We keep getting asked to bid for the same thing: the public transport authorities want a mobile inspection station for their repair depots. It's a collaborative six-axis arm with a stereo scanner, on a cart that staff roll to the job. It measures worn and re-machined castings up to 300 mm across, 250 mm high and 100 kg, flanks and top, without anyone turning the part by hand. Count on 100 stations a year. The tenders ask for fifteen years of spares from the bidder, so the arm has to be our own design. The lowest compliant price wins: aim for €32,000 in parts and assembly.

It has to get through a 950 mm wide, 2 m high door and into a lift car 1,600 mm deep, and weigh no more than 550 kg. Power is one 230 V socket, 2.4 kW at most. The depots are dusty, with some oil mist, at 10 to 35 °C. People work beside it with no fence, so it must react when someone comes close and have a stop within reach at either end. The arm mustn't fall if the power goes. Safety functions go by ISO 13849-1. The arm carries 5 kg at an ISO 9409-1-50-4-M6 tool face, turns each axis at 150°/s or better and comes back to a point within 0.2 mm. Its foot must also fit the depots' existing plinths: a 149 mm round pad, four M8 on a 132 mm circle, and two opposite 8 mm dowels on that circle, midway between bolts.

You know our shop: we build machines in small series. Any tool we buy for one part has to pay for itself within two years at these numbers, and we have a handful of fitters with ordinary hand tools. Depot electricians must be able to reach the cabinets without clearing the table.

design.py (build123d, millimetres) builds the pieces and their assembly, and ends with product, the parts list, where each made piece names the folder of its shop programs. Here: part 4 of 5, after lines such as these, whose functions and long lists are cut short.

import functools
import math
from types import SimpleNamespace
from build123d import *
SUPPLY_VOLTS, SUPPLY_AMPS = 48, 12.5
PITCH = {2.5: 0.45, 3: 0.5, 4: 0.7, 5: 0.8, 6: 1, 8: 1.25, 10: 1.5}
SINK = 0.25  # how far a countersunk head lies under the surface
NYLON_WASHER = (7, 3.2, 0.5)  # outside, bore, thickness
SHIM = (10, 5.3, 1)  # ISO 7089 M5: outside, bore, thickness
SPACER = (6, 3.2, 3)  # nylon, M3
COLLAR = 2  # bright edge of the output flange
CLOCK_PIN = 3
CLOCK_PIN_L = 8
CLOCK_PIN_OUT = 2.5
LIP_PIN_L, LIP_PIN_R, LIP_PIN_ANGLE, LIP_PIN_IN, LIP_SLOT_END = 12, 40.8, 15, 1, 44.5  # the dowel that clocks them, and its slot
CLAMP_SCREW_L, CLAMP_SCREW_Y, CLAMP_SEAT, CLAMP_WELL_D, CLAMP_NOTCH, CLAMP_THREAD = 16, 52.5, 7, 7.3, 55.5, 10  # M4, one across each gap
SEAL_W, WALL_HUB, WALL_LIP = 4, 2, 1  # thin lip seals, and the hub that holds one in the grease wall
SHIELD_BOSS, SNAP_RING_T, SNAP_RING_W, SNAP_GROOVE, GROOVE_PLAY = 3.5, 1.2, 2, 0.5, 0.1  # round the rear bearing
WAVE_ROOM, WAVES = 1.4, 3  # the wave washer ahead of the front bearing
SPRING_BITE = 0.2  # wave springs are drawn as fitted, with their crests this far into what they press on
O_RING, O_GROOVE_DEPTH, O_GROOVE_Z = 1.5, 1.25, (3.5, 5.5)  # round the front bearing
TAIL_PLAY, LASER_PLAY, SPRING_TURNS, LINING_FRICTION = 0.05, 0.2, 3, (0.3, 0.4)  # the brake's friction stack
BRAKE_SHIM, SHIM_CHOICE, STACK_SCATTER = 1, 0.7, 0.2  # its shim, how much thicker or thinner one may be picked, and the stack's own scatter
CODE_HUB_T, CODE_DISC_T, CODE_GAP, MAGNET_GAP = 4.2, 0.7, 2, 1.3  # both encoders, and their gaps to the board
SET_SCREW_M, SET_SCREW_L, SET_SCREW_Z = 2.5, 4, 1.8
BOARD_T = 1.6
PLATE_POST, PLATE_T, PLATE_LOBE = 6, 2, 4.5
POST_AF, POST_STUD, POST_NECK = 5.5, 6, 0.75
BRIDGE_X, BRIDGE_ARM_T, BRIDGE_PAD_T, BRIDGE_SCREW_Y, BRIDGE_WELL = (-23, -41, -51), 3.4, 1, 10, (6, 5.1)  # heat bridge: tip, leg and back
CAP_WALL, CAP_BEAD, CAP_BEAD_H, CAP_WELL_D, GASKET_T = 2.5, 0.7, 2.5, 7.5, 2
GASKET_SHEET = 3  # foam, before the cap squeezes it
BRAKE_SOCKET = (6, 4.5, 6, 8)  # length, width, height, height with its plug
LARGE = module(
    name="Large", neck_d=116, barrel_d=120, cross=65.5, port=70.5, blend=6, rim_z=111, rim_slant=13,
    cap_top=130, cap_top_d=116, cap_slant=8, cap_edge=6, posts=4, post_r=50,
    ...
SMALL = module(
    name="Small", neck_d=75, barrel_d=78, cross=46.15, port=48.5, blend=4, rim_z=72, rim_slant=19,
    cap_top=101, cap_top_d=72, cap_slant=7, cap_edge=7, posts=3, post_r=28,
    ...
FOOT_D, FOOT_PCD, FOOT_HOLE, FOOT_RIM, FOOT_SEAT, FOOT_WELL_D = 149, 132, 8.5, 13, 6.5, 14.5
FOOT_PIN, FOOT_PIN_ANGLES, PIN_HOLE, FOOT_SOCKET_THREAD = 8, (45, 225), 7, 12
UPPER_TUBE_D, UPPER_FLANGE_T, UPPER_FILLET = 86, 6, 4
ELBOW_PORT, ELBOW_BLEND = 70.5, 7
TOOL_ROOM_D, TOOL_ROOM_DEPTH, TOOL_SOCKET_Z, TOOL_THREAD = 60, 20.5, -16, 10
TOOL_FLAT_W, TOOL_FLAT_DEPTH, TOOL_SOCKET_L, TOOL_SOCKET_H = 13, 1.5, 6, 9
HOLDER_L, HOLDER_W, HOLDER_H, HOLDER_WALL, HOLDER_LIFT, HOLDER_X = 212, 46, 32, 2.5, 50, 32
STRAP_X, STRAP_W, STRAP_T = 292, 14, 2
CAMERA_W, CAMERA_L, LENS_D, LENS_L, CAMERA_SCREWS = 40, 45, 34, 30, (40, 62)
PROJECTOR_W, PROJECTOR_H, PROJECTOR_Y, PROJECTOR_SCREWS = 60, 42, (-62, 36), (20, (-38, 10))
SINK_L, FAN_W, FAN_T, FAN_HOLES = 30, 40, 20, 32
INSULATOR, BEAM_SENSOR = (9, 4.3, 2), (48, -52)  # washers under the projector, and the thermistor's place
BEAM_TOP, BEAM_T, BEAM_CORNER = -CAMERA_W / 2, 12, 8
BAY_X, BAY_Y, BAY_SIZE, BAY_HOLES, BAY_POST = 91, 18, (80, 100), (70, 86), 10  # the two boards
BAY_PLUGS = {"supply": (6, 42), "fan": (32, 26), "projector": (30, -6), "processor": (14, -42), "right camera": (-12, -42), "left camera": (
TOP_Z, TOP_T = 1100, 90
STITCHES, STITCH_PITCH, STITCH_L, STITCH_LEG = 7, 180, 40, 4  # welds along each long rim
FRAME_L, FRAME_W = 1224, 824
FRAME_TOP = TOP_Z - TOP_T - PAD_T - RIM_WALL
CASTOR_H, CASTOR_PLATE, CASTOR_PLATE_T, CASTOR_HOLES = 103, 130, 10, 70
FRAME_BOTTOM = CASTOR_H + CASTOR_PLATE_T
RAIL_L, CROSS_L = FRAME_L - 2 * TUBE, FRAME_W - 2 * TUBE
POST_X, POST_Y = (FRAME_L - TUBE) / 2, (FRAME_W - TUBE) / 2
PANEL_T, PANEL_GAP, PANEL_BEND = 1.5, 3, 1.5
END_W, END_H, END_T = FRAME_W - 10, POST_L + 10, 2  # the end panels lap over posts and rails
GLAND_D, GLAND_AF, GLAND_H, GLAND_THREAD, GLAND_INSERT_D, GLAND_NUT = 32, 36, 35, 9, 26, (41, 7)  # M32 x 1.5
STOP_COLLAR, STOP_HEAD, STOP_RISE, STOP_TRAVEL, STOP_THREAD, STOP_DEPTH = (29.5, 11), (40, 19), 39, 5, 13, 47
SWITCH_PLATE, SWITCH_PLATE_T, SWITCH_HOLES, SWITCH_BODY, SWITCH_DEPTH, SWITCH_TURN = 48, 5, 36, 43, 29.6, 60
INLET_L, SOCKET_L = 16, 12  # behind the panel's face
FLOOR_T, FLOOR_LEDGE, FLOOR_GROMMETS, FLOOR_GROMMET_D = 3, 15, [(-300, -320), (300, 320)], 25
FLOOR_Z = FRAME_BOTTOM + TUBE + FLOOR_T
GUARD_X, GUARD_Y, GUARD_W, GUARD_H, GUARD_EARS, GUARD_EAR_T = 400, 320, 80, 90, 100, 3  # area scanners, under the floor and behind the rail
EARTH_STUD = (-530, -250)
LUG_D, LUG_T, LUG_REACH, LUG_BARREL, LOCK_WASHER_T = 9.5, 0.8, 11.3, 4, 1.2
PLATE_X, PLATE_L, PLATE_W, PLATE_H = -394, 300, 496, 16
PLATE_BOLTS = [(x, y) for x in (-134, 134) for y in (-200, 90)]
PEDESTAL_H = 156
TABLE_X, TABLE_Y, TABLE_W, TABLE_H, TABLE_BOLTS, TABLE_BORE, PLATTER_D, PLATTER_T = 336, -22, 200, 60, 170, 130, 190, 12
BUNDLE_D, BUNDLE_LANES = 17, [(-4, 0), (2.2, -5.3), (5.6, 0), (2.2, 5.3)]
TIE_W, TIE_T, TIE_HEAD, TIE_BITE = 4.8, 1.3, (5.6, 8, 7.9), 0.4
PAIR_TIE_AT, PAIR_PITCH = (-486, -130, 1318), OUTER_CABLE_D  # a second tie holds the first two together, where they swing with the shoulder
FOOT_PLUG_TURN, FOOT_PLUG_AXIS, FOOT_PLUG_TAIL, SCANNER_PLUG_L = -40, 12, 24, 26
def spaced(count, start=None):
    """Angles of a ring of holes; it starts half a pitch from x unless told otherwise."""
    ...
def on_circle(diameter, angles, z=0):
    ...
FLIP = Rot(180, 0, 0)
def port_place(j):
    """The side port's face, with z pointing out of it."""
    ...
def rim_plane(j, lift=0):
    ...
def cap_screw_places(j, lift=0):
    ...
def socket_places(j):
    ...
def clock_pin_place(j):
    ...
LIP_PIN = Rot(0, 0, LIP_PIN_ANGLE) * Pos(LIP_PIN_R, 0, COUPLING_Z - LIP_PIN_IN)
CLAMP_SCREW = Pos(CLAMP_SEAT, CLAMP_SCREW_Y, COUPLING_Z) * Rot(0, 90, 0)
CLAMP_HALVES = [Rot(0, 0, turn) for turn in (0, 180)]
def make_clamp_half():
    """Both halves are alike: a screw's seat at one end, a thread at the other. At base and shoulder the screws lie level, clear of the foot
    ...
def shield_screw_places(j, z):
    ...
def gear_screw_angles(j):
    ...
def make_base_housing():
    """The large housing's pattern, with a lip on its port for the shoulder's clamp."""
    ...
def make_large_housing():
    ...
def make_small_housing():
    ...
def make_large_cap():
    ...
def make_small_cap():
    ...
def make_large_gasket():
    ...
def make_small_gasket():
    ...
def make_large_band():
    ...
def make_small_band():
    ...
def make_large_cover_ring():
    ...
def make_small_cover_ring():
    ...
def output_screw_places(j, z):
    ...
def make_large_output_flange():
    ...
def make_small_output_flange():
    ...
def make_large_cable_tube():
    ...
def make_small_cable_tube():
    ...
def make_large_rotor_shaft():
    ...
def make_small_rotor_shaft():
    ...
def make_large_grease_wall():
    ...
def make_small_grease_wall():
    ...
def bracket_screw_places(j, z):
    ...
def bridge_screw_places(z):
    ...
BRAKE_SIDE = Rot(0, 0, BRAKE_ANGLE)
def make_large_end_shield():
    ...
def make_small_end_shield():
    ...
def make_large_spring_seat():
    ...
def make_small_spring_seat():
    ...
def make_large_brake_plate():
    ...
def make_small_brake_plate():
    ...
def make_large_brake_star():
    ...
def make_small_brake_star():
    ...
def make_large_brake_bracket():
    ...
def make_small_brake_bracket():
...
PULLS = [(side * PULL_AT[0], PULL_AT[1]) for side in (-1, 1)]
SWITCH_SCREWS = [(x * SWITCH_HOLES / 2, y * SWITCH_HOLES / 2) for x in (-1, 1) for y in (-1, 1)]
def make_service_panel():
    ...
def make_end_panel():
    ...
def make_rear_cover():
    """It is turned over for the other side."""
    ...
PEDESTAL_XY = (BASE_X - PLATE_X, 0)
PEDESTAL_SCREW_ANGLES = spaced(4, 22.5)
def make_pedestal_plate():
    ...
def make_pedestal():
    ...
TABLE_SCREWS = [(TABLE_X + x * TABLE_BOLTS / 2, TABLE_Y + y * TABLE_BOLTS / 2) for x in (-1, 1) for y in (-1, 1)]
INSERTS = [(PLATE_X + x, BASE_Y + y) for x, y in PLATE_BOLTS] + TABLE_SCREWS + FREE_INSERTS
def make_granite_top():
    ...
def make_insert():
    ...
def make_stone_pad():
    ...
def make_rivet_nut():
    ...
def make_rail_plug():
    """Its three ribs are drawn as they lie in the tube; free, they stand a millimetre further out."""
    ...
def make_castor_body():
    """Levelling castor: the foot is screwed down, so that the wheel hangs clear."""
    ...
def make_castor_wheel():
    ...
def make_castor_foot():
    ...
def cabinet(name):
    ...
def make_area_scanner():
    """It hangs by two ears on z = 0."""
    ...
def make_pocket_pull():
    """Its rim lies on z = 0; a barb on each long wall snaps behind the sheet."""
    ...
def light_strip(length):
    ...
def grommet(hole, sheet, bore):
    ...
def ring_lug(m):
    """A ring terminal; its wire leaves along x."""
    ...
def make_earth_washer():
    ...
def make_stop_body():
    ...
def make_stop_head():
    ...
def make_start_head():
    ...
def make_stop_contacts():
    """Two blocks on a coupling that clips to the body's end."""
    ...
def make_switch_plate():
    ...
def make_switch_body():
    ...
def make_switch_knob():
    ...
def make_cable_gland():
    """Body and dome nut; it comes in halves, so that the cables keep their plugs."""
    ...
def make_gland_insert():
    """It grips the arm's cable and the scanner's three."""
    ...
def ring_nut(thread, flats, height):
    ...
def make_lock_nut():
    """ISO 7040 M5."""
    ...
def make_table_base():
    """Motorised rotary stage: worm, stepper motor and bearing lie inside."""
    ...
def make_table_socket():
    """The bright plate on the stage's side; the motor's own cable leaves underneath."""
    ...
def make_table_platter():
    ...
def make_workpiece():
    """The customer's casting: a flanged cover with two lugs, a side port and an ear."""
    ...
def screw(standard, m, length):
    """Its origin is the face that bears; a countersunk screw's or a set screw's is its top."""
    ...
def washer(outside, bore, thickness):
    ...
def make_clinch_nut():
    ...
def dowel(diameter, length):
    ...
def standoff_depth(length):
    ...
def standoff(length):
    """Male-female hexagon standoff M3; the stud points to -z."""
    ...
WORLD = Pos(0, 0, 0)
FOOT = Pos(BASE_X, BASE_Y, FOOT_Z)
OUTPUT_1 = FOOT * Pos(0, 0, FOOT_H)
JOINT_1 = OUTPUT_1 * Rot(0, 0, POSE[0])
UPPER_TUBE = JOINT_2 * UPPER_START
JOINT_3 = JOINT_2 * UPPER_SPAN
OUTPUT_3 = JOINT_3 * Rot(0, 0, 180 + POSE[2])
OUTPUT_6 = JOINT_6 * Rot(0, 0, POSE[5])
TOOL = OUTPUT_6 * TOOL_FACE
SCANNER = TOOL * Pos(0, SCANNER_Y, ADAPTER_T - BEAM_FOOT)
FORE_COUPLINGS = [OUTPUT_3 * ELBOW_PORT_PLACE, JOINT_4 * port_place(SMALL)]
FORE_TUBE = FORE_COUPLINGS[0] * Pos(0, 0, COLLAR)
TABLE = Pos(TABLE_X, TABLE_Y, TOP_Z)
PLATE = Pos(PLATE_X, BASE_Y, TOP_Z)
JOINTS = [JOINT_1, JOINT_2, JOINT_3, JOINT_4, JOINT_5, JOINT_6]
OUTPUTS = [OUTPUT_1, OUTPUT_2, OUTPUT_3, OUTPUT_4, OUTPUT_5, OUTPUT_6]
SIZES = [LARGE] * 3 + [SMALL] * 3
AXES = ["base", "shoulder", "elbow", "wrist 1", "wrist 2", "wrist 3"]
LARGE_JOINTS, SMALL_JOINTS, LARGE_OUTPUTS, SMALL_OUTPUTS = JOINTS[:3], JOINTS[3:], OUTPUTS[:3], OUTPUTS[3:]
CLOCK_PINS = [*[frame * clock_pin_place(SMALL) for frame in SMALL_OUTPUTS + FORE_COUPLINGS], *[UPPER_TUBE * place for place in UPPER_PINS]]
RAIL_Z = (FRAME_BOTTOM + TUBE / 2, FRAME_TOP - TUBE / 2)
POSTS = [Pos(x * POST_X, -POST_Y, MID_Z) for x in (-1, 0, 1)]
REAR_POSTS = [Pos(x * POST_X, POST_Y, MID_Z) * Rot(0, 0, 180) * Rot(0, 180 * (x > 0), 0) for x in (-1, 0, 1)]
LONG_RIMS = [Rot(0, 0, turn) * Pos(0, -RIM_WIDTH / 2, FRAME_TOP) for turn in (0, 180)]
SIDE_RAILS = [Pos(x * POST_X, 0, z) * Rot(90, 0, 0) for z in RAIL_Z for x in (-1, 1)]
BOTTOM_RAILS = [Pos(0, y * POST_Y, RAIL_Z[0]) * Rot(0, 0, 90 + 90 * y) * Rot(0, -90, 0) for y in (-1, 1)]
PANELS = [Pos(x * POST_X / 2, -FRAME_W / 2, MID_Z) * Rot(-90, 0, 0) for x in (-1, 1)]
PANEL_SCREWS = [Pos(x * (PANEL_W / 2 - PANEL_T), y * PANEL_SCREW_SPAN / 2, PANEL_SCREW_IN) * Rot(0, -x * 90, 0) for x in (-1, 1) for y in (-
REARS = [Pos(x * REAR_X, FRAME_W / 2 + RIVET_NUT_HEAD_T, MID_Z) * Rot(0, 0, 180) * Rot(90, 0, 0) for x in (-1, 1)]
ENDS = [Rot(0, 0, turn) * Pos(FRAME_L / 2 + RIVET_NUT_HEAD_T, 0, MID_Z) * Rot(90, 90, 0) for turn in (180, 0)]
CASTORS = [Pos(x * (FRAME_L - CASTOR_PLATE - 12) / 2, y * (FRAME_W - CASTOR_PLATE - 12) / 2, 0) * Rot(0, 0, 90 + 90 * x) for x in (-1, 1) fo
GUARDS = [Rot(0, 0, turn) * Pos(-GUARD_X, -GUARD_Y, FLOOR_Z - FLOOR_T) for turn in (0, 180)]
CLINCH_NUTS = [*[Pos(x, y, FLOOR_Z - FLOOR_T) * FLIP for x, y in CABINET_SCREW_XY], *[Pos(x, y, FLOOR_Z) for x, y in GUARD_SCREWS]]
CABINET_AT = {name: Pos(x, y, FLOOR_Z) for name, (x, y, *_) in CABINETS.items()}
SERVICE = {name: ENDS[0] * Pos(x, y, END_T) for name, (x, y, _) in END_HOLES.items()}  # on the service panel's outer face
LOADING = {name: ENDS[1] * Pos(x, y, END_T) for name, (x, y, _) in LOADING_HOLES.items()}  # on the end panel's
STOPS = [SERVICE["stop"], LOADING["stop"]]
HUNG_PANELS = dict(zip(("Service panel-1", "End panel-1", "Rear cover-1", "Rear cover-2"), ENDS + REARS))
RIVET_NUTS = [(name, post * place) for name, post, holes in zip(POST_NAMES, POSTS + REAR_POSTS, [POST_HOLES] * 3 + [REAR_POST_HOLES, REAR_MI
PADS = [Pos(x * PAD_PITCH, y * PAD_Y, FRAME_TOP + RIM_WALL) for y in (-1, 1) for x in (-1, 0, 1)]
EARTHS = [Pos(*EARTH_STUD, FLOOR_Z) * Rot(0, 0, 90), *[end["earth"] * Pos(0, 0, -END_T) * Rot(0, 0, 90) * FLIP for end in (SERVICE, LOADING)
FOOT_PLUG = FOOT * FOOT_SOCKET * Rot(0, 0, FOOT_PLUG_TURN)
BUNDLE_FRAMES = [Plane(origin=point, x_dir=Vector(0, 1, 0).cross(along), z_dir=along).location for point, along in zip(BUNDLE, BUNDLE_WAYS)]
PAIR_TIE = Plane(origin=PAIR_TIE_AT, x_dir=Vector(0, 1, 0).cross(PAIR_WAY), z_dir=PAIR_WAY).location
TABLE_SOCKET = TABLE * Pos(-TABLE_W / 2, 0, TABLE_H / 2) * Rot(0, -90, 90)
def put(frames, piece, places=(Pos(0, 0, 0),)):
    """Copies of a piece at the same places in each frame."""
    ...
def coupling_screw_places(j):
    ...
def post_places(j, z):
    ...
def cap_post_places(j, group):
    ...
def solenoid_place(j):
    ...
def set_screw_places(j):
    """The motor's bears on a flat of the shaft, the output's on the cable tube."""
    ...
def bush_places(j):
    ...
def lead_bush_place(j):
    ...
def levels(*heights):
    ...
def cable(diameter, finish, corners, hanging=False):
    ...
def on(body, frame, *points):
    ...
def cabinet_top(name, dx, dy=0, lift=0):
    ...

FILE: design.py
def cart_leads():
    """Mains, signal and 24 V leads inside the cart and under it."""
    lead = lambda diameter, *points, finish="grey plastic": cable(diameter, finish, on("cart", WORLD, *points))
    arch = lambda start, end, height: (start, (*start[:2], height), (*end[:2], height), end)
    inside = lambda place, depth, up=0: tuple((place * Pos(0, up, -depth)).position)
    down_to = lambda end, height: ((*end[:2], height), end)
    mains, switch = SERVICE["mains"], SERVICE["switch"]
    switched, network = inside(switch, SWITCH_DEPTH, 10), inside(SERVICE["network"], SOCKET_L)
    leads = [lead(10, inside(mains, INLET_L), inside(mains, 70), inside(switch, 70, -10), inside(switch, SWITCH_DEPTH, -10)),
             lead(10, switched, inside(switch, 70, 10), *down_to(cabinet_top("Mains panel", -160), switched[2])),
             lead(5, network, inside(SERVICE["network"], 90), *down_to(cabinet_top("Computer", -100, 70), network[2])),
             lead(8, *arch(cabinet_top("Mains panel", -120), cabinet_top("Control box", 210, 60), 660)), lead(8, *arch(cabinet_top("Mains panel", -180, -50), cabinet_top("Computer", 140), 640)),
             lead(5, *arch(cabinet_top("Control box", 140, 90), cabinet_top("Mains panel", 0, 50), 630)), lead(5, *arch(cabinet_top("Control box", 0), cabinet_top("Computer", 0, 40), 650)),
             *[lead(5, inside(button, STOP_DEPTH), inside(button, 90), *down_to(cabinet_top("Control box", at, -90), button.position.Z)) for button, at in zip([*STOPS, LOADING["start"], LOADING["reset"]], (-210, 170, 190, 210))],
             lead(7, (TABLE_X, TABLE_Y, TOP_Z), (TABLE_X, TABLE_Y, 740), *down_to(cabinet_top("Mains panel", 120), 740))]
    earth = lambda *points: lead(3, *points, finish="green and yellow plastic")
    into = lambda lug: [tuple((lug * Pos(along, 0, LUG_BARREL / 2 + 0.1)).position) for along in (LUG_REACH + 30, LUG_REACH)]
    earth_pin = (mains * Pos(0, -7, -INLET_L)).position
    for lug, reach in zip(EARTHS, (72, 32)):
        corner = earth_pin + (reach, 0, 0)
        leads.append(earth(earth_pin, corner, (corner.X, into(lug)[0][1], corner.Z - 20), *into(lug)))
    leads += [earth(earth_pin, *arch(tuple(earth_pin + (90, 0, 0)), cabinet_top("Mains panel", -140, -30), 615)),
              earth(*arch(cabinet_top("Mains panel", 180), into(EARTHS[2])[1], 520))]
    for k, (x, y) in enumerate(FLOOR_GROMMETS):
        out, low, high = math.copysign(1, x), FRAME_BOTTOM - 5, 680 + 20 * k
        rise = lambda dx, dy, start, name, at: ((x + dx, y + dy, start), (x + dx, y + dy, high + 2 * dx), *down_to(cabinet_top(name, at + 15 * k, -50), high + 2 * dx))
        leads.append(lead(5, (out * (GUARD_X - GUARD_W / 2), y + 4 * out, RAIL_Z[0] - 8), *rise(0, 4 * out, RAIL_Z[0] - 8, "Control box", 60)))
        for pole, finish in ((-1, "black plastic"), (1, "red plastic")):
            long_x, short_y, strip_z = x - 80 * out + pole, y / 2 + pole, RAIL_Z[0] - 6
            long_y, short_x = out * (FRAME_W / 2 + 3), out * (FRAME_L / 2 + 3)
            leads += [lead(1.6, (long_x, long_y, strip_z), (long_x, long_y, low), (long_x, y - 3 * out + pole, low), *rise(-4 * out, pole - 3 * out, low, "Mains panel", 30 + pole), finish=finish),
                      lead(1.6, (short_x, short_y, strip_z), (short_x, short_y, low), (x + 4 * out + pole, short_y, low), *rise(4 * out, pole - 3 * out, low, "Mains panel", 70 + pole), finish=finish)]
    return leads


def scanner_leads():
    """Supply, trigger and data leads inside the scanner."""
    lead = lambda diameter, *points: cable(diameter, "grey plastic", on("tool", SCANNER, *points))
    level, side_in, over = BEAM_TOP + BAY_POST + BOARD_T, 10, PROJECTOR_Z + PROJECTOR_H + 5
    rise = lambda name, z: [(BAY_PLUGS[name][0] - BAY_X, BAY_PLUGS[name][1] + BAY_Y, height) for height in (level, z)]
    into_module = lambda x, y, z, end=level: [(BAY_X + x, BAY_Y + y, z), (BAY_X + x, BAY_Y + y, end)]
    flank = lambda side, y, z, out=0: tuple((camera_place(side) * Pos(-side * (CAMERA_W / 2 + out), y, z)).position)
    socket = lambda n, depth: tuple((COVER_SOCKETS[n] * Pos(0, 0, -depth)).position)
    return [lead(3, *rise("supply", socket(0, 0)[2]), socket(0, SOCKET_L)),
            lead(3, socket(1, SOCKET_L), socket(1, 28), (*socket(1, 28)[:2], over), *into_module(0, BAY_SIZE[1] / 2 - 10, over, level + 13)),
            lead(2.5, socket(2, SOCKET_L), socket(2, 34), (*socket(2, 34)[:2], over + 3), *into_module(-16, BAY_SIZE[1] / 2 - 16, over + 3, level + 13)),
            lead(3, *rise("projector", side_in), (-PROJECTOR_W / 2, rise("projector", 0)[0][1], side_in)),
            lead(2, *rise("fan", side_in), (-PROJECTOR_W / 2 - 10, FAN_Y + FAN_T / 4, side_in), (-FAN_W / 2, FAN_Y + FAN_T / 4, side_in)),
            lead(2.5, *rise("processor", over), *into_module(-20, -42, over)),
            lead(2.5, *rise("left camera", side_in), flank(-1, 62, side_in)),
            lead(2.5, *rise("right camera", over + 3), (*flank(1, 50, 0, 16)[:2], over + 3), flank(1, 50, side_in, 16), flank(1, 50, side_in)),
            lead(2.5, flank(-1, 40, side_in), flank(-1, 40, side_in, 14), (*flank(-1, 40, 0, 14)[:2], over), *into_module(0, -46, over)),
            lead(2.5, flank(1, 66, side_in), *into_module(32, -28, side_in)),
            *[lead(1, (x, y + LUG_REACH, z), (x, y + LUG_REACH + 5, z), (x, y + LUG_REACH + 5, 0), *into_module(x - BEAM_SENSOR[0] - 28, -36, 0))
              for x, y, z in [(BEAM_SENSOR[0] + pole, BEAM_SENSOR[1], BEAM_TOP + LUG_BARREL / 2) for pole in (-0.6, 0.6)]]]


def copies(name, count, start=0):
    return [f"{name}-{start + k + 1}" for k in range(count)]


def part_of(k, name, count=1):
    """The copies of a piece in joint k: its own size's, if the name starts in lower case."""
    at_base = {"housing": "Base housing-1", "cover ring": "Foot ring-1"}
    if name in at_base and k < 3:
        return [f"Large {name}-{k}" if k else at_base[name]]
    return copies(f"{SIZES[k].name} {name}", count, k % 3 * count) if name[0].islower() else copies(name, count, k * count)


def output_pin(k):
    """The dowel that clocks joint k's output."""
    return [f"{'Lip pin' if SIZES[k].clamped else 'Clocking pin'}-{k % 3 + 1}"]


def cap_posts(k):
    return [c for name, angles in zip(("long cap post", "short cap post"), SIZES[k].post_groups) for c in part_of(k, name, len(angles))]


def thread(m, start, end, male=False, pitch=None):
    return {"male": male, "d": m, "pitch": pitch or PITCH[m], "from": list(start), "to": list(end)}


def standoff_entry(length):
    return {"bought": f"male-female hexagon standoff M3 x {length} + {POST_STUD}, 5.5 across flats, steel", "material": "zinc steel", "finish": "zinc steel",
            "threads": [thread(3, (0, 0, -POST_NECK), (0, 0, -POST_STUD), male=True), thread(3, (0, 0, length), (0, 0, length - standoff_depth(length)))]}


def made(name, material, finish, **more):
    return {name: {"folder": name.lower().replace(" ", "_"), "material": material, "finish": finish, **more}}


def bought(name, what, finish, material, grams, **more):
    return {name: {"bought": what, "finish": finish, "material": material, "grams": grams, **more}}


GREY, CAP_BLUE, CART_BLUE, BRIGHT, BLACK_STEEL = "#8c8d92 paint", "#a9c8dc plastic", "#0c34d0 paint", "aluminium", "blackened steel"


def joint_pieces(j):
    n, big = j.name, j is LARGE
    gear = f"strain wave reducer, hat unit {j.gear_size} with crossed roller bearing, 100 to 1, {j.rated} N m"
    rating = "12 A, 1.4 N m, 3100 rpm" if big else "3.4 A, 0.25 N m, 5000 rpm"
    motor = f"frameless torque motor {j.stator_d} x {j.stack}, bore {j.rotor_bore}, wound for {SUPPLY_VOLTS} V, {rating}, {j.peak_amps} A peak"
    bus = "keyed header and plug, 4.2 pitch, 4 ways, 13 A" if big else "keyed header and plug, 2.5 pitch, two rows, 4 ways, 8 A"
    phases = "keyed header and plug, 5.7 pitch, 3 ways, 23 A" if big else "keyed header and plug, 3.0 pitch, 3 ways, 8.5 A"
    bearing = f"deep groove ball bearing {j.bearing}-2RS, {j.journal} x {j.bearing_d} x {j.bearing_w}, rubber contact seals on both sides"
    grams = lambda large, small: large if big else small
    ring_threads = [thread(j.gear_m, place.position, place.position + (0, 0, output_thread(j))) for place in output_screw_places(j, j.spline_end)]
    hub_thread = lambda outside, bore, z: [thread(SET_SCREW_M, (outside / 2, 0, z + SET_SCREW_Z), (bore / 2, 0, z + SET_SCREW_Z))]
    return {
        **made(f"{n} housing", "aluminium A356", GREY), **made(f"{n} cap", "ABS", CAP_BLUE), **made(f"{n} gasket", "foam", "#9db9cc rubber"),
        **made(f"{n} band", "rubber EPDM", "black rubber"), **made(f"{n} cover ring", "rubber EPDM", "#8c8d92 rubber"),
        **made(f"{n} output flange", "aluminium 7075-T6", BRIGHT), **made(f"{n} cable tube", "aluminium 6061-T6", BRIGHT),
        **made(f"{n} rotor shaft", "alloy steel 42CrMo4", "steel"), **made(f"{n} end shield", "aluminium 6061-T6", BRIGHT),
        **made(f"{n} brake star", "steel C45", BLACK_STEEL), **made(f"{n} board", "FR4", "green"), **made(f"{n} heat sink plate", "aluminium 5052-H32", BRIGHT),
        **made(f"{n} grease wall", "aluminium 6061-T6", BRIGHT), **made(f"{n} brake bracket", "aluminium 6061-T6", BRIGHT),
        **made(f"{n} spring seat", "steel C45", BLACK_STEEL), **made(f"{n} brake plate", "steel C45", BLACK_STEEL),
        **bought(f"{n} flexspline", gear, "bright steel", "alloy steel", grams(130, 36)),
        **bought(f"{n} circular spline", gear, "grey steel", "ductile iron", grams(170, 45)),
        **bought(f"{n} wave generator", gear, "bright steel", "bearing steel", grams(150, 28)),
        **bought(f"{n} output bearing inner ring", gear, "bright steel", "bearing steel", grams(365, 80), threads=ring_threads),
        **bought(f"{n} output bearing outer ring", gear, "grey steel", "bearing steel", grams(540, 165)),
        **bought(f"{n} stator", motor, "steel", "laminated silicon steel", grams(164, 40)),
        **bought(f"{n} windings", motor, "copper", "copper, potted", grams(168, 43)),
        **bought(f"{n} rotor", motor, "nickel", "steel ring with neodymium magnets", grams(120, 32)),
        **bought(f"{n} bearing inner ring", bearing, "bright steel", "bearing steel", grams(9, 3)), **bought(f"{n} bearing outer ring", bearing, "bright steel", "bearing steel", grams(13, 5)),
        f"{n} bearing O-ring": {"bought": f"ORING {j.bearing_d}x{O_RING}"},
        **bought(f"{n} flange seal", f"rotary shaft seal {j.disc_d} x {j.gear_d} x {SEAL_W}, springless, nbr", "black rubber", "rubber", grams(8, 4)),
        **bought(f"{n} shaft seal", f"rotary shaft seal {j.land_d} x {j.shaft_seal_d} x {SEAL_W}, springless, fkm", "black rubber", "rubber", grams(3, 1.5)),
        **bought(f"{n} friction ring", f"dry friction lining {j.lining_d} x {j.lining_bore} x {j.lining_t}, friction {LINING_FRICTION[0]} to {LINING_FRICTION[1]}", "#5a4632 plastic", "bakelite", grams(0.9, 0.3)),
        **bought(f"{n} brake spring", f"crest-to-crest wave spring {j.spring_bore} x {j.spring_d} x {j.spring_t}, {SPRING_TURNS} turns, free height {j.spring_free}, {j.spring_rate} N/mm, "
                 f"{j.spring_force:.0f} N at {j.spring_room}", "bright steel", "spring steel", grams(5.2, 1.5), flexible=True),
        **bought(f"{n} brake shim", f"shim ring {j.journal} x {j.spring_d} x {BRAKE_SHIM}, steel, DIN 988, picked from {BRAKE_SHIM - SHIM_CHOICE:g} to {BRAKE_SHIM + SHIM_CHOICE:g} in steps of 0.1",
                 "bright steel", "steel strip, cold rolled", grams(3.7, 1.8)),
        **bought(f"{n} circlip", f"shaft circlip DIN 471 {j.journal} x {j.circlip.t}, groove {j.circlip.groove} x {j.circlip.t + GROOVE_PLAY:g}", BLACK_STEEL, "spring steel", grams(1.8, 0.8), flexible=True),
        **bought(f"{n} snap ring", f"flat wire snap ring for a {j.bearing_d} bore, {SNAP_RING_W} x {SNAP_RING_T}", BLACK_STEEL, "spring steel", grams(2, 1.4), flexible=True),
        **bought(f"{n} tube bush", f"flanged plain bush {j.tube_tip_d} x {tube_bush_d(j)} x {PLATE_T + 1}, flange {tube_bush_d(j) + 6}, plastic", "dark grey plastic", "filled pa6 with solid lubricant", grams(0.6, 0.4)),
        **bought(f"{n} wave washer", f"bearing preload wave washer {j.bearing_d - 0.4:g} x {j.wave_bore} x {j.wave_t}, free height {j.wave_free}, {j.wave_rate} N/mm, "
                 f"{j.wave_rate * (j.wave_free - WAVE_ROOM):.0f} N at {WAVE_ROOM}", BLACK_STEEL, "spring steel", grams(0.9, 0.4), flexible=True),
        **bought(f"{n} motor encoder ring", f"reflective optical code disc {j.code_disc_d} with index, on a hub with a {j.journal} bore", "bright steel", "aluminium", grams(5, 3),
                 threads=hub_thread(j.code_hub_d, j.tail_d, j.code_ring_z)),
        **bought(f"{n} output encoder ring", f"absolute nonius encoder ring {j.code_ring_d}, 32 and 31 pole pairs, master poles {j.pole_w} wide, axial, on a steel hub with a {j.tube_tip_d} bore", "black", "steel", grams(19, 16),
                 threads=hub_thread(j.code_ring_d, j.tube_tip_d, j.output_ring_z + CODE_DISC_T)),
        **bought(f"{n} cable bush", f"slit nylon cable bush for a {j.tube_bore} hole", "black plastic", "pa66", grams(0.3, 0.2)),
        **bought(f"{n} lead bush", f"slit nylon cable bush for a {j.lead_hole + 1} hole", "black plastic", "pa66", 0.1),
        **bought(f"{n} gap pad", f"thermal gap pad {j.pad[2]} x {j.pad[3]} x {1.5 if j.bridged else 6}, 3 W/mK", "pink rubber", "silicone", 2),
        **bought(f"{n} bus socket", bus, "white plastic", "PA6", 2), **bought(f"{n} bus plug", bus, "white plastic", "PA6", 2),
        **bought(f"{n} motor socket", phases, "black plastic", "PA6", 2), **bought(f"{n} motor plug", phases, "black plastic", "PA6", 2),
        f"{n} gear screw": {"bought": f"ISO4762 M{j.gear_m}x{j.gear_screw_l}"}, f"{n} output screw": {"bought": f"ISO4762 M{j.gear_m}x{j.output_screw_l}"},
        f"{n} bracket screw": {"bought": f"ISO4762 M3x{j.bracket_screw_l}"},
        f"{n} cap screw": {"bought": "ISO7380 M3x8"}, f"{n} cap washer": {"bought": "NYLON M3"},
        f"{n} board post": standoff_entry(j.board_post), f"{n} plate post": standoff_entry(PLATE_POST),
        f"{n} long cap post": standoff_entry(j.cap_posts[0]), f"{n} short cap post": standoff_entry(j.cap_posts[1]),
    }


def joint_copies(k):
    """What belongs to joint k's housing, to its output and to its rotor."""
    j = SIZES[k]
    housed = [*[c for name in ("housing", "cap", "gasket", "band", "end shield", "board", "heat sink plate", "flexspline", "output bearing outer ring", "stator", "windings", "grease wall", "shaft seal",
                               "flange seal", "snap ring", "tube bush", "gap pad", "lead bush", "motor socket", "motor plug", "brake bracket", "Brake socket", "Brake plug", "Brake solenoid") for c in part_of(k, name)],
              *part_of(k, "bus socket", 2), *part_of(k, "bus plug", 2), *part_of(k, "gear screw", j.gear_screws), *part_of(k, "Shield screw", 4), *part_of(k, "bracket screw", 2), part_of(k, "bearing outer ring", 2)[1],
              *[c for name in ("board post", "plate post", "cap screw", "cap washer") for c in part_of(k, name, j.posts)], *cap_posts(k),
              *([*part_of(k, "Heat bridge"), *part_of(k, "Bridge screw", 2)] if j.bridged else [])]
    output = [*[c for name in ("output flange", "cable tube", "circular spline", "output bearing inner ring", "wave washer", "bearing O-ring", "output encoder ring", "cover ring") for c in part_of(k, name)],
              *output_pin(k), *(part_of(k, "Clamp half", 2) + part_of(k, "Clamp screw", 2) if j.clamped else part_of(k, "coupling screw", j.coupling_screws)),
              *part_of(k, "cable bush", 2), *part_of(k, "output screw", j.gear_screws), part_of(k, "bearing outer ring", 2)[0], part_of(k, "Encoder screw", 2)[1]]
    spinning = [*[c for name in ("rotor shaft", "rotor", "wave generator", "spring seat", "brake shim", "brake spring", "circlip", "motor encoder ring") for c in part_of(k, name)],
                *part_of(k, "bearing inner ring", 2), *part_of(k, "brake plate", 2), *part_of(k, "friction ring", 2), part_of(k, "Encoder screw", 2)[0]]
    return housed, output, spinning


def joint_joins(k):
    one = lambda name: part_of(k, name)[0]
    return [[one("stator"), one("housing"), "glue"], [one("rotor"), one("rotor shaft"), "glue"], [one("wave generator"), one("rotor shaft"), "press"],
            [one("grease wall"), one("housing"), "glue"], [one("shaft seal"), one("grease wall"), "press"], [one("flange seal"), one("housing"), "press"],
            [one("cable tube"), one("output flange"), "press"], [one("tube bush"), one("heat sink plate"), "press"],
            *[[bush, one("cable tube"), "press"] for bush in part_of(k, "cable bush", 2)], [one("lead bush"), one("end shield"), "press"],
            [*output_pin(k), one("output flange"), "press"], [one("gasket"), one("cap"), "glue"], [one("gap pad"), one("Heat bridge" if SIZES[k].bridged else "heat sink plate"), "glue"],
            *[[ring, one("rotor shaft"), "press"] for ring in part_of(k, "bearing inner ring", 2)],
            *[[lining, plate, "glue"] for lining, plate in zip(part_of(k, "friction ring", 2), part_of(k, "brake plate", 2))],
            *[[socket, one("board"), "solder"] for socket in (*part_of(k, "bus socket", 2), one("motor socket"), one("Brake socket"))]]


def way(frame, *direction):
    return [round(v, 4) for v in (frame * Pos(*(direction or (0, 0, 1)))).position - frame.position]


def step(names, frame, travel, *direction):
    """Copies that come in along a frame's z, or along the direction given."""
    return {"put": names, "from": way(frame, *direction), "travel": travel}


def driven(names, places, travel):
    """Screws or pins that each come in along their own axis."""
    return [step([name], place, travel) for name, place in zip(names, places)]


def flange_bolts(frame, start):
    """The bolts of one flange of the upper arm: in from the side, then down."""
    places = on_circle(LARGE.flange_pcd, spaced(LARGE.flange_screws, 0))
    return [{"put": [name], "path": [way(frame, 0, 0, 20), way(frame, *place.position * 2)]} for name, place in zip(copies("Flange bolt", len(places), start), places)]


def joint_steps(k):
    """One joint module, built on the bench."""
    j, frame, name = SIZES[k], JOINTS[k], AXES[k]
    rear = lambda names, travel=j.cap_top: step(names, frame, travel)
    front = lambda names, travel=j.cap_top: step(names, frame, travel, 0, 0, -1)
    of = lambda *names: [c for part in names for c in part_of(k, part)]
    bearings = list(zip(part_of(k, "bearing inner ring", 2), part_of(k, "bearing outer ring", 2)))
    sockets = [*zip(part_of(k, "bus socket", 2), part_of(k, "bus plug", 2)), of("motor socket", "motor plug"), of("Brake socket", "Brake plug")]
    plates, linings, set_screws = (part_of(k, part, 2) for part in ("brake plate", "friction ring", "Encoder screw"))
    lined = lambda n, onto: [{"group": f"{name} brake plate {n + 1}", "steps": [{"put": [plates[n]]}, onto([linings[n]], 10)]}, rear([f"@{name} brake plate {n + 1}"])]
    cooler = [{"group": f"{name} bridge set", "steps": [{"put": of("Heat bridge")}, front(of("gap pad"), 40)]}, rear([f"@{name} bridge set"]), rear(part_of(k, "Bridge screw", 2))] if j.bridged else []
    return {"group": f"{name} joint", "steps": [
        {"put": of("housing")}, rear(of("stator", "windings")),
        {"group": f"{name} wall set", "steps": [{"put": of("grease wall")}, front(of("shaft seal"), 10)]}, front([f"@{name} wall set"]),
        front(of("flexspline", "circular spline", "wave generator", "output bearing inner ring", "output bearing outer ring")), front(part_of(k, "gear screw", j.gear_screws)), front(of("flange seal"), 20),
        {"group": f"{name} rotor set", "steps": [{"put": of("rotor shaft")}, rear(of("rotor"))]}, rear([f"@{name} rotor set"], j.cap_top + 10),
        front(list(bearings[0]), 30),  # both bearings are pressed on by their inner rings, while the shaft's other end is backed
        {"group": f"{name} shield set", "steps": [{"put": of("end shield")}, front(list(bearings[1]), 30), front(of("snap ring"), 20)]},
        rear([f"@{name} shield set"]), rear(part_of(k, "Shield screw", 4)), rear(of("lead bush")),
        {"put": of("band"), "in_place": "opened"},
        {"group": f"{name} flange set", "steps": [{"put": of("output flange")}, rear(of("cable tube"), 30), rear(of("wave washer")), rear(of("bearing O-ring")),
                                                  front(output_pin(k), 30) if j.clamped else step(output_pin(k), OUTPUTS[k] * clock_pin_place(j), 30)]},
        front([f"@{name} flange set"]), front(part_of(k, "output screw", j.gear_screws), 40),
        rear(of("spring seat")), rear(of("brake shim")), rear(of("brake spring")), *lined(0, rear), rear(of("brake star")), *lined(1, front), rear(of("circlip")),
        rear(of("motor encoder ring")), step(set_screws[:1], frame, j.port, 1, 0, 0),
        rear(of("brake bracket")), rear(part_of(k, "bracket screw", 2)), rear(part_of(k, "board post", j.posts)),
        {"group": f"{name} board set", "steps": [{"put": of("board")}, *[rear(list(pair), 30) for pair in sockets]]}, rear([f"@{name} board set"]), *cooler,
        rear(of("output encoder ring")), step(set_screws[1:], frame, j.port, 1, 0, 0), rear(part_of(k, "plate post", j.posts)),
        {"group": f"{name} plate set", "steps": [{"put": of("heat sink plate")}, rear(of("tube bush"), 10), *([] if j.bridged else [front(of("gap pad"), 20)])]},
        rear([f"@{name} plate set"]), rear(of("Brake solenoid", "Brake pin"), 50),  # screwed in through plate and board, so that nothing passes over its leads
        rear(cap_posts(k)), front(part_of(k, "cable bush", 2)[:1], 30), rear(part_of(k, "cable bush", 2)[1:], 40),
    ]}


def coupled(k):
    """The clamp or the ring of screws at joint k's output, and the ring that covers them."""
    j = SIZES[k]
    if j.clamped:
        halves = [OUTPUTS[k] * turn for turn in CLAMP_HALVES]
        steps = [*[step([name], half, 70, 1, 0, 0) for name, half in zip(part_of(k, "Clamp half", 2), halves)], *driven(part_of(k, "Clamp screw", 2), [half * CLAMP_SCREW for half in halves], 50)]
    else:
        steps = driven(part_of(k, "coupling screw", j.coupling_screws), [OUTPUTS[k] * place for place in coupling_screw_places(j)], 20)
    return [*steps, {"put": part_of(k, "cover ring"), "in_place": "opened"}]  # the ring waits on the neck while the screws go in, and is slid over them


def closed(k):
    """The cap with its gasket, and its screws."""
    lid = {"group": f"{AXES[k]} cap", "steps": [{"put": part_of(k, "cap")}, step(part_of(k, "gasket"), JOINTS[k], 20, 0, 0, -1)]}
    return [lid, step([f"@{AXES[k]} cap"], JOINTS[k], 70), *[step(part_of(k, name, SIZES[k].posts), JOINTS[k], 70) for name in ("cap washer", "cap screw")]]


if __name__ == "__main__":
    L, S = LARGE, SMALL
    m5, long_m5, button_nut = screw("ISO7380", 5, 12), screw("ISO7380", 5, 16), ring_nut(22, 26, 6)
    m12_socket, m12_plug = panel_socket(12, SOCKET_L, 16, 14), cable_plug(12, 14, 16, SCANNER_PLUG_L)
    assembly = Compound(children=[
        # cart
        *put(SIDE_RAILS, make_side_rail()),  # Side rail
        *put(BOTTOM_RAILS, make_top_rail()),  # Bottom rail
        *put([Pos(0, y * POST_Y, RAIL_Z[1]) * Rot(0, 90, 0) for y in (-1, 1)], make_top_rail()),  # Top rail
        *put([Pos(0, 0, z) * Rot(90, 0, 0) for z in RAIL_Z], make_cross_rail()),  # Cross rail
        *put(POSTS, make_post()),  # Post
        *put(REAR_POSTS[::2], make_rear_post()),  # Rear post
        REAR_POSTS[1] * make_rear_middle_post(),  # Rear middle post-1
        *put(LONG_RIMS, make_long_rim()),  # Long rim
        *put(LONG_RIMS, make_stitch_weld(), [Pos((k - STITCHES // 2) * STITCH_PITCH, 0, 0) for k in range(STITCHES)]),  # Stitch weld
        *put([Rot(0, 0, turn) * Pos(0, -RIM_L / 2, FRAME_TOP) for turn in (90, 270)], make_short_rim()),  # Short rim
        Pos(-FRAME_L / 2, 0, RAIL_Z[1]) * make_handle(),  # Handle-1
        Pos(0, 0, FLOOR_Z - FLOOR_T) * make_floor(),  # Floor-1
        *put(CLINCH_NUTS, make_clinch_nut()),  # Clinch nut
        *put(CASTORS, make_castor_plate(), levels(CASTOR_H)),  # Castor plate
        *put(CASTORS, make_castor_body()),  # Castor body
        *put(CASTORS, make_castor_wheel()),  # Castor wheel
        *put(CASTORS, make_castor_foot()),  # Castor foot
        *put(CASTORS, screw("ISO4762", 8, 14), [Pos(x * CASTOR_HOLES / 2, y * CASTOR_HOLES / 2, CASTOR_H - 5) * FLIP for x in (-1, 1) for y in (-1, 1)]),  # Castor screw
        *put(SIDE_RAILS, make_rail_plug(), [turn * Pos(0, 0, FRAME_W / 2) for turn in (Rot(0, 0, 0), FLIP)]),  # Rail plug
        *put([place for _, place in RIVET_NUTS], make_rivet_nut()),  # Rivet nut
        *put(PANELS, make_panel()),  # Panel
        *put(PANELS, long_m5, PANEL_SCREWS),  # Panel screw
        *put(PANELS, washer(*SHIM), [place * Pos(0, 0, -PANEL_T - SHIM[2]) for place in PANEL_SCREWS]),  # Panel shim
        *put([REARS[0], REARS[1] * Pos(0, 0, END_T) * Rot(0, 180, 0)], make_rear_cover()),  # Rear cover
        *put(REARS, long_m5, [Pos(x, y, END_T) for x, y in REAR_SCREWS]),  # Rear screw
        ENDS[0] * make_service_panel(),  # Service panel-1
        ENDS[1] * make_end_panel(),  # End panel-1
        *put(ENDS, long_m5, [Pos(x, y, END_T) for x, y in END_SCREWS]),  # End screw
        *put(HUNG_PANELS.values(), make_pocket_pull(), [Pos(x, y, END_T) for x, y in PULLS]),  # Pocket pull
        SERVICE["cables"] * make_cable_gland(),  # Cable gland-1
        SERVICE["cables"] * make_gland_insert(),  # Cable gland insert-1
        SERVICE["cables"] * Pos(0, 0, -END_T - GLAND_NUT[1]) * ring_nut(GLAND_D, *GLAND_NUT),  # Cable gland nut-1
        *put(STOPS, make_stop_body()),  # Stop button body
        *put(STOPS, make_stop_head()),  # Stop button head
        *put(STOPS, button_nut, levels(-END_T - 6)),  # Stop button nut
        *put(STOPS, make_stop_contacts()),  # Stop button contacts
        LOADING["start"] * make_stop_body(),  # Start button body-1
        LOADING["start"] * make_start_head(),  # Start button head-1
        LOADING["start"] * Pos(0, 0, -END_T - 6) * button_nut,  # Start button nut-1
        LOADING["start"] * make_stop_contacts(),  # Start button contacts-1
        LOADING["reset"] * make_stop_body(),  # Reset button body-1

        LOADING["reset"] * make_start_head(),  # Reset button head-1
        LOADING["reset"] * Pos(0, 0, -END_T - 6) * button_nut,  # Reset button nut-1
        LOADING["reset"] * make_stop_contacts(),  # Reset button contacts-1
        SERVICE["switch"] * make_switch_plate(),  # Main switch plate-1
        SERVICE["switch"] * make_switch_body(),  # Main switch body-1
        SERVICE["switch"] * Rot(0, 0, -SWITCH_TURN) * make_switch_knob(),  # Main switch knob-1
        *put([SERVICE["switch"]], screw("ISO7380", 4, 14), [Pos(x, y, SWITCH_PLATE_T / 2) for x, y in SWITCH_SCREWS]),  # Main switch screw
        SERVICE["mains"] * panel_socket(20, INLET_L, 27, 18),  # Mains inlet-1
        SERVICE["mains"] * Pos(0, 0, -END_T - 5) * ring_nut(20, 26, 5),  # Mains inlet nut-1
        SERVICE["network"] * m12_socket,  # Network socket-1
        SERVICE["network"] * Pos(0, 0, -END_T - 3) * ring_nut(12, 16, 3),  # Network socket nut-1
        *put([Pos(x, y, FLOOR_Z - FLOOR_T) for x, y in FLOOR_GROMMETS], grommet(FLOOR_GROMMET_D, FLOOR_T, 18)),  # Floor grommet
        CABINET_AT["Control box"] * cabinet("Control box"),  # Control box-1
        CABINET_AT["Computer"] * cabinet("Computer"),  # Computer-1
        CABINET_AT["Mains panel"] * cabinet("Mains panel"),  # Mains panel-1
        *put([Pos(x, y, FLOOR_Z + 2) for x, y in CABINET_SCREW_XY], m5),  # Cabinet screw
        Pos(*EARTH_STUD, FLOOR_Z - FLOOR_T) * FLIP * make_lock_nut(),  # Floor nut-1
        *put(EARTHS, ring_lug(5)),  # Earth lug
        *put(EARTHS, make_earth_washer(), levels(LUG_T)),  # Earth washer
        *put([EARTHS[0] * Pos(0, 0, LUG_T + LOCK_WASHER_T), SERVICE["earth"], LOADING["earth"]], m5),  # Earth screw
        *put(EARTHS[1:], make_lock_nut(), levels(LUG_T + LOCK_WASHER_T)),  # Earth nut
        *put(GUARDS, make_area_scanner()),  # Area scanner
        *put([Pos(x, y, FLOOR_Z - FLOOR_T - GUARD_EAR_T) * FLIP for x, y in GUARD_SCREWS], m5),  # Area scanner screw
        *put([Rot(0, 0, turn) * Pos(0, -FRAME_W / 2, RAIL_Z[0]) * Rot(90, 0, 0) for turn in (0, 180)], light_strip(RAIL_L - 24)),  # Long light strip
        *put([Rot(0, 0, turn) * Pos(0, -FRAME_L / 2, RAIL_Z[0]) * Rot(90, 0, 0) for turn in (90, 270)], light_strip(CROSS_L - 24)),  # Short light strip
        *put(PADS, make_stone_pad()),  # Stone pad
        Pos(0, 0, TOP_Z) * make_granite_top(),  # Granite top-1
        *put([Pos(x, y, TOP_Z) for x, y in INSERTS], make_insert()),  # Insert
        # rotary table
        TABLE * make_table_base(),  # Table base-1
        TABLE_SOCKET * make_table_socket(),  # Table socket-1
        TABLE * Pos(0, 0, TABLE_H) * make_table_platter(),  # Table platter-1
        *put([Pos(x, y, TOP_Z + 12) for x, y in TABLE_SCREWS], screw("ISO4762", 8, 25)),  # Table screw
        TABLE * Pos(0, 0, TABLE_H + PLATTER_T) * make_workpiece(),  # Workpiece-1
        # pedestal and foot
        PLATE * make_pedestal_plate(),  # Pedestal plate-1
        *put([PLATE], screw("ISO4762", 8, 30), [Pos(x, y, PLATE_H) for x, y in PLATE_BOLTS]),  # Plate bolt
        FOOT * Pos(0, 0, -PEDESTAL_H) * make_pedestal(),  # Pedestal-1
        *put([PLATE * Pos(*PEDESTAL_XY)], screw("ISO10642", 8, 30), [place * FLIP for place in on_circle(FOOT_PCD, PEDESTAL_SCREW_ANGLES, SINK)]),  # Pedestal screw
        *put([FOOT], dowel(FOOT_PIN, 16), on_circle(FOOT_PCD, FOOT_PIN_ANGLES, -10)),  # Foot pin
        FOOT * make_foot(),  # Foot-1
        *put([FOOT], screw("ISO4762", 8, 25), on_circle(FOOT_PCD, spaced(4, 0), FOOT_SEAT)),  # Foot bolt
        FOOT * FOOT_SOCKET * panel_socket(10, 10, 11, 6),  # Foot socket-1
        FOOT_PLUG * make_foot_plug(),  # Foot plug-1
        BUNDLE_FRAMES[-1] * cable_tie(BUNDLE_D),  # Cable tie-1
        PAIR_TIE * Rot(0, 0, 90) * cable_tie(2 * (PAIR_PITCH - TIE_BITE)),  # Upper cable tie-1
        # the three large joints
        JOINT_1 * make_base_housing(),  # Base housing-1
        *put(LARGE_JOINTS[1:], make_large_housing()),  # Large housing
        *put(LARGE_JOINTS, make_large_cap()),  # Large cap
        *put(LARGE_JOINTS, make_large_gasket(), [rim_plane(L, GASKET_T - GASKET_SHEET).location]),  # Large gasket
        *put(LARGE_JOINTS, make_large_band()),  # Large band
        OUTPUT_1 * make_large_cover_ring(),  # Foot ring-1
        *put(LARGE_OUTPUTS[1:], make_large_cover_ring()),  # Large cover ring
        *put(LARGE_OUTPUTS, make_large_output_flange()),  # Large output flange
        *put(LARGE_OUTPUTS, make_large_cable_tube()),  # Large cable tube
        *put(LARGE_OUTPUTS, cable_bush(L.tube_bore), bush_places(L)),  # Large cable bush
        *put(LARGE_JOINTS, lip_seal(L.disc_d, L.gear_d), levels(L.housing_z)),  # Large flange seal
        *put(LARGE_JOINTS, make_large_grease_wall()),  # Large grease wall
        *put(LARGE_JOINTS, lip_seal(L.land_d, L.shaft_seal_d), [Pos(0, 0, L.shaft_seal_end) * FLIP]),  # Large shaft seal
        *put(LARGE_OUTPUTS, circular_spline(L)),  # Large circular spline
        *put(LARGE_OUTPUTS, output_bearing_inner(L)),  # Large output bearing inner ring
        *put(LARGE_JOINTS, output_bearing_outer(L)),  # Large output bearing outer ring
        *put(LARGE_JOINTS, flexspline(L)),  # Large flexspline
        *put(LARGE_JOINTS, wave_generator(L)),  # Large wave generator
        *put(LARGE_JOINTS, stator(L)),  # Large stator
        *put(LARGE_JOINTS, windings(L)),  # Large windings
        *put(LARGE_JOINTS, rotor(L)),  # Large rotor
        *put(LARGE_JOINTS, make_large_rotor_shaft()),  # Large rotor shaft
        *put(LARGE_JOINTS, bearing_inner(L), levels(L.bearing_z, L.rear_bearing_z)),  # Large bearing inner ring
        *put(LARGE_JOINTS, bearing_outer(L), levels(L.bearing_z, L.rear_bearing_z)),  # Large bearing outer ring
        *put(LARGE_JOINTS, make_large_end_shield()),  # Large end shield
        *put(LARGE_JOINTS, snap_ring(L)),  # Large snap ring
        *put(LARGE_OUTPUTS, wave_washer(L), levels(L.bearing_z - WAVE_ROOM - SPRING_BITE)),  # Large wave washer
        *put(LARGE_OUTPUTS, o_ring(L), levels(sum(O_GROOVE_Z) / 2)),  # Large bearing O-ring
        *put(LARGE_JOINTS, lead_bush(L), [lead_bush_place(L)]),  # Large lead bush
        *put(LARGE_JOINTS, make_large_spring_seat()),  # Large spring seat
        *put(LARGE_JOINTS, brake_shim(L), levels(L.shim_z)),  # Large brake shim
        *put(LARGE_JOINTS, brake_spring(L), levels(L.spring_z - SPRING_BITE)),  # Large brake spring
        *put(LARGE_JOINTS, make_large_brake_plate(), levels(*L.brake_plate_z)),  # Large brake plate
        *put(LARGE_JOINTS, friction_ring(L), levels(*L.lining_z)),  # Large friction ring
        *put(LARGE_JOINTS, make_large_brake_star(), [BRAKE_SIDE * Pos(0, 0, L.star_z)]),  # Large brake star
        *put(LARGE_JOINTS, circlip(L), levels(L.circlip_z)),  # Large circlip
        *put(LARGE_JOINTS, make_large_brake_bracket(), [BRAKE_SIDE]),  # Large brake bracket
        *put(LARGE_JOINTS, screw("ISO4762", 3, L.bracket_screw_l), [BRAKE_SIDE * place for place in bracket_screw_places(L, L.solenoid_z)]),  # Large bracket screw
        *put(LARGE_JOINTS, motor_code_ring(L)),  # Large motor encoder ring
        *put(LARGE_JOINTS, output_code_ring(L)),  # Large output encoder ring
        *put(LARGE_JOINTS, make_large_board(), levels(L.board_z)),  # Large board
        *put(LARGE_JOINTS, header(L.bus_socket), [socket_places(L)[name] for name in ("tube", "port")]),  # Large bus socket
        *put(LARGE_JOINTS, plug(L.bus_socket), [socket_places(L)[name] for name in ("tube", "port")]),  # Large bus plug
        *put(LARGE_JOINTS, header(L.motor_socket), [socket_places(L)["motor"]]),  # Large motor socket
        *put(LARGE_JOINTS, plug(L.motor_socket), [socket_places(L)["motor"]]),  # Large motor plug
        *put(LARGE_JOINTS, make_large_heat_sink_plate(), levels(L.plate_z)),  # Large heat sink plate
        *put(LARGE_JOINTS, tube_bush(L), levels(L.plate_z + PLATE_T)),  # Large tube bush
        *put(LARGE_JOINTS, gap_pad(L)),  # Large gap pad
        *put(LARGE_JOINTS, make_heat_bridge()),  # Heat bridge
        *put(LARGE_JOINTS, screw("ISO4762", 3, 30), bridge_screw_places(BRIDGE_TOP - BRIDGE_WELL[1])),  # Bridge screw
        *put(LARGE_JOINTS, standoff(L.board_post), post_places(L, L.board_z - L.board_post)),  # Large board post
        *put(LARGE_JOINTS, standoff(PLATE_POST), post_places(L, L.plate_z - PLATE_POST)),  # Large plate post
        *put(LARGE_JOINTS, standoff(L.cap_posts[0]), cap_post_places(L, 0)),  # Large long cap post
        *put(LARGE_JOINTS, standoff(L.cap_posts[1]), cap_post_places(L, 1)),  # Large short cap post
        *put(LARGE_JOINTS, make_cap_washer(), cap_screw_places(L)),  # Large cap washer
        *put(LARGE_JOINTS, screw("ISO7380", 3, 8), cap_screw_places(L, NYLON_WASHER[2])),  # Large cap screw
        *put(LARGE_JOINTS, screw("ISO4762", L.gear_m, L.gear_screw_l), [place * FLIP for place in on_circle(L.gear_pcd, gear_screw_angles(L), L.spline_end)]),  # Large gear screw
        *put(LARGE_OUTPUTS, screw("ISO4762", L.gear_m, L.output_screw_l), [place * FLIP for place in output_screw_places(L, L.web_z)]),  # Large output screw
        *put(LARGE_OUTPUTS, dowel(CLOCK_PIN, LIP_PIN_L), [LIP_PIN]),  # Lip pin
        *put(LARGE_OUTPUTS, make_clamp_half(), CLAMP_HALVES),  # Clamp half
        *put(LARGE_OUTPUTS, screw("ISO4762", 4, CLAMP_SCREW_L), [turn * CLAMP_SCREW for turn in CLAMP_HALVES]),  # Clamp screw
        # the three small joints
        *put(SMALL_JOINTS, make_small_housing()),  # Small housing
        *put(SMALL_JOINTS, make_small_cap()),  # Small cap
        *put(SMALL_JOINTS, make_small_gasket(), [rim_plane(S, GASKET_T - GASKET_SHEET).location]),  # Small gasket
        *put(SMALL_JOINTS, make_small_band()),  # Small band
        *put(SMALL_OUTPUTS, make_small_cover_ring()),  # Small cover ring
        *put(SMALL_OUTPUTS, make_small_output_flange()),  # Small output flange
        *put(SMALL_OUTPUTS, make_small_cable_tube()),  # Small cable tube
        *put(SMALL_OUTPUTS, cable_bush(S.tube_bore), bush_places(S)),  # Small cable bush
        *put(SMALL_JOINTS, lip_seal(S.disc_d, S.gear_d), levels(S.housing_z)),  # Small flange seal
        *put(SMALL_JOINTS, make_small_grease_wall()),  # Small grease wall
        *put(SMALL_JOINTS, lip_seal(S.land_d, S.shaft_seal_d), [Pos(0, 0, S.shaft_seal_end) * FLIP]),  # Small shaft seal
        *put(SMALL_OUTPUTS, circular_spline(S)),  # Small circular spline
        *put(SMALL_OUTPUTS, output_bearing_inner(S)),  # Small output bearing inner ring
        *put(SMALL_JOINTS, output_bearing_outer(S)),  # Small output bearing outer ring
        *put(SMALL_JOINTS, flexspline(S)),  # Small flexspline
        *put(SMALL_JOINTS, wave_generator(S)),  # Small wave generator
        *put(SMALL_JOINTS, stator(S)),  # Small stator
        *put(SMALL_JOINTS, windings(S)),  # Small windings
        *put(SMALL_JOINTS, rotor(S)),  # Small rotor
        *put(SMALL_JOINTS, make_small_rotor_shaft()),  # Small rotor shaft
        *put(SMALL_JOINTS, bearing_inner(S), levels(S.bearing_z, S.rear_bearing_z)),  # Small bearing inner ring
        *put(SMALL_JOINTS, bearing_outer(S), levels(S.bearing_z, S.rear_bearing_z)),  # Small bearing outer ring
        *put(SMALL_JOINTS, make_small_end_shield()),  # Small end shield
        *put(SMALL_JOINTS, snap_ring(S)),  # Small snap ring
        *put(SMALL_OUTPUTS, wave_washer(S), levels(S.bearing_z - WAVE_ROOM - SPRING_BITE)),  # Small wave washer
        *put(SMALL_OUTPUTS, o_ring(S), levels(sum(O_GROOVE_Z) / 2)),  # Small bearing O-ring
        *put(SMALL_JOINTS, lead_bush(S), [lead_bush_place(S)]),  # Small lead bush
        *put(SMALL_JOINTS, make_small_spring_seat()),  # Small spring seat
        *put(SMALL_JOINTS, brake_shim(S), levels(S.shim_z)),  # Small brake shim
        *put(SMALL_JOINTS, brake_spring(S), levels(S.spring_z - SPRING_BITE)),  # Small brake spring
        *put(SMALL_JOINTS, make_small_brake_plate(), levels(*S.brake_plate_z)),  # Small brake plate
        *put(SMALL_JOINTS, friction_ring(S), levels(*S.lining_z)),  # Small friction ring
        *put(SMALL_JOINTS, make_small_brake_star(), [BRAKE_SIDE * Pos(0, 0, S.star_z)]),  # Small brake star
        *put(SMALL_JOINTS, circlip(S), levels(S.circlip_z)),  # Small circlip
        *put(SMALL_JOINTS, make_small_brake_bracket(), [BRAKE_SIDE]),  # Small brake bracket
        *put(SMALL_JOINTS, screw("ISO4762", 3, S.bracket_screw_l), [BRAKE_SIDE * place for place in bracket_screw_places(S, S.solenoid_z)]),  # Small bracket screw
        *put(SMALL_JOINTS, motor_code_ring(S)),  # Small motor encoder ring
        *put(SMALL_JOINTS, output_code_ring(S)),  # Small output encoder ring
        *put(SMALL_JOINTS, make_small_board(), levels(S.board_z)),  # Small board
        *put(SMALL_JOINTS, header(S.bus_socket), [socket_places(S)[name] for name in ("tube", "port")]),  # Small bus socket
        *put(SMALL_JOINTS, plug(S.bus_socket), [socket_places(S)[name] for name in ("tube", "port")]),  # Small bus plug
        *put(SMALL_JOINTS, header(S.motor_socket), [socket_places(S)["motor"]]),  # Small motor socket
        *put(SMALL_JOINTS, plug(S.motor_socket), [socket_places(S)["motor"]]),  # Small motor plug
        *put(SMALL_JOINTS, make_small_heat_sink_plate(), levels(S.plate_z)),  # Small heat sink plate
        *put(SMALL_JOINTS, tube_bush(S), levels(S.plate_z + PLATE_T)),  # Small tube bush
        *put(SMALL_JOINTS, gap_pad(S)),  # Small gap pad
        *put(SMALL_JOINTS, standoff(S.board_post), post_places(S, S.board_z - S.board_post)),  # Small board post
        *put(SMALL_JOINTS, standoff(PLATE_POST), post_places(S, S.plate_z - PLATE_POST)),  # Small plate post
        *put(SMALL_JOINTS, standoff(S.cap_posts[0]), cap_post_places(S, 0)),  # Small long cap post
        *put(SMALL_JOINTS, standoff(S.cap_posts[1]), cap_post_places(S, 1)),  # Small short cap post
        *put(SMALL_JOINTS, make_cap_washer(), cap_screw_places(S)),  # Small cap washer
        *put(SMALL_JOINTS, screw("ISO7380", 3, 8), cap_screw_places(S, NYLON_WASHER[2])),  # Small cap screw
        *put(SMALL_JOINTS, screw("ISO4762", S.gear_m, S.gear_screw_l), [place * FLIP for place in on_circle(S.gear_pcd, gear_screw_angles(S), S.spline_end)]),  # Small gear screw
        *put(SMALL_OUTPUTS, screw("ISO4762", S.gear_m, S.output_screw_l), [place * FLIP for place in output_screw_places(S, S.web_z)]),  # Small output screw
        *put(SMALL_OUTPUTS, screw("ISO10642", 3, S.coupling_screw_l), coupling_screw_places(S)),  # Small coupling screw
        # alike in all six joints
        *put([frame * place for frame, j in zip(JOINTS, SIZES) for place in shield_screw_places(j, j.shield_top)], screw("ISO4762", 3, 12)),  # Shield screw
        *put([frame * solenoid_place(j) for frame, j in zip(JOINTS, SIZES)], make_brake_solenoid()),  # Brake solenoid
        *put([frame * solenoid_place(j) for frame, j in zip(JOINTS, SIZES)], make_brake_pin()),  # Brake pin
        *put([frame * place for frame, j in zip(JOINTS, SIZES) for place in set_screw_places(j)], screw("ISO4026", SET_SCREW_M, SET_SCREW_L)),  # Encoder screw
        *put([frame * socket_places(j)["brake"] for frame, j in zip(JOINTS, SIZES)], header(BRAKE_SOCKET)),  # Brake socket
        *put([frame * socket_places(j)["brake"] for frame, j in zip(JOINTS, SIZES)], plug(BRAKE_SOCKET)),  # Brake plug
        *put(CLOCK_PINS, dowel(CLOCK_PIN, CLOCK_PIN_L), levels(CLOCK_PIN_OUT - CLOCK_PIN_L)),  # Clocking pin
        # upper arm, forearm and tool flange
        UPPER_TUBE * make_upper_arm_tube(),  # Upper arm tube-1
        *put([UPPER_TUBE, JOINT_3 * port_place(L)], screw("ISO4017", 4, 14), on_circle(L.flange_pcd, spaced(L.flange_screws, 0), UPPER_FLANGE_T)),  # Flange bolt
        UPPER_TUBE * make_cable_holder(),  # Cable holder-1
        *put([UPPER_TUBE], screw("ISO7380", 3, 10), [place * Pos(0, 0, HOLDER_LIFT - UPPER_TUBE_D / 2 - 1) for place in HOLDER_SCREWS]),  # Holder screw
        OUTPUT_3 * make_elbow(),  # Elbow-1
        *put(FORE_COUPLINGS, make_forearm_coupling()),  # Forearm coupling
        *put(FORE_COUPLINGS, screw("ISO10642", 3, S.coupling_screw_l), coupling_screw_places(S)),  # Forearm coupling screw
        *put(FORE_COUPLINGS, make_small_cover_ring()),  # Forearm ring
        FORE_TUBE * make_forearm_tube(),  # Forearm tube-1
        *put([FORE_TUBE], screw("ISO10642", 3, 8), [place * Pos(0, 0, -SINK) for place in FORE_TUBE_SCREWS]),  # Forearm tube screw
        FORE_TUBE * Pos(0, 0, STRAP_X - ELBOW_PORT - COLLAR) * Rot(0, 0, -90) * make_strap(),  # Strap-1
        OUTPUT_6 * make_tool_flange(),  # Tool flange-1
        OUTPUT_6 * TOOL_SOCKET * panel_socket(8, TOOL_SOCKET_L, 10, TOOL_SOCKET_H),  # Tool socket-1
        OUTPUT_6 * TOOL_SOCKET * make_tool_cap(),  # Tool socket cap-1
        *put([OUTPUT_6], washer(*SPACER), tool_board_screws(-TOOL_ROOM_DEPTH)),  # Tool board spacer
        OUTPUT_6 * Pos(0, 0, TOOL_BOARD_Z) * make_tool_board(),  # Tool board-1
        *put([OUTPUT_6], screw("ISO7380", 3, 10), tool_board_screws(TOOL_BOARD_Z + BOARD_T)),  # Tool board screw
        # scanner
        TOOL * make_scanner_adapter(),  # Scanner adapter-1
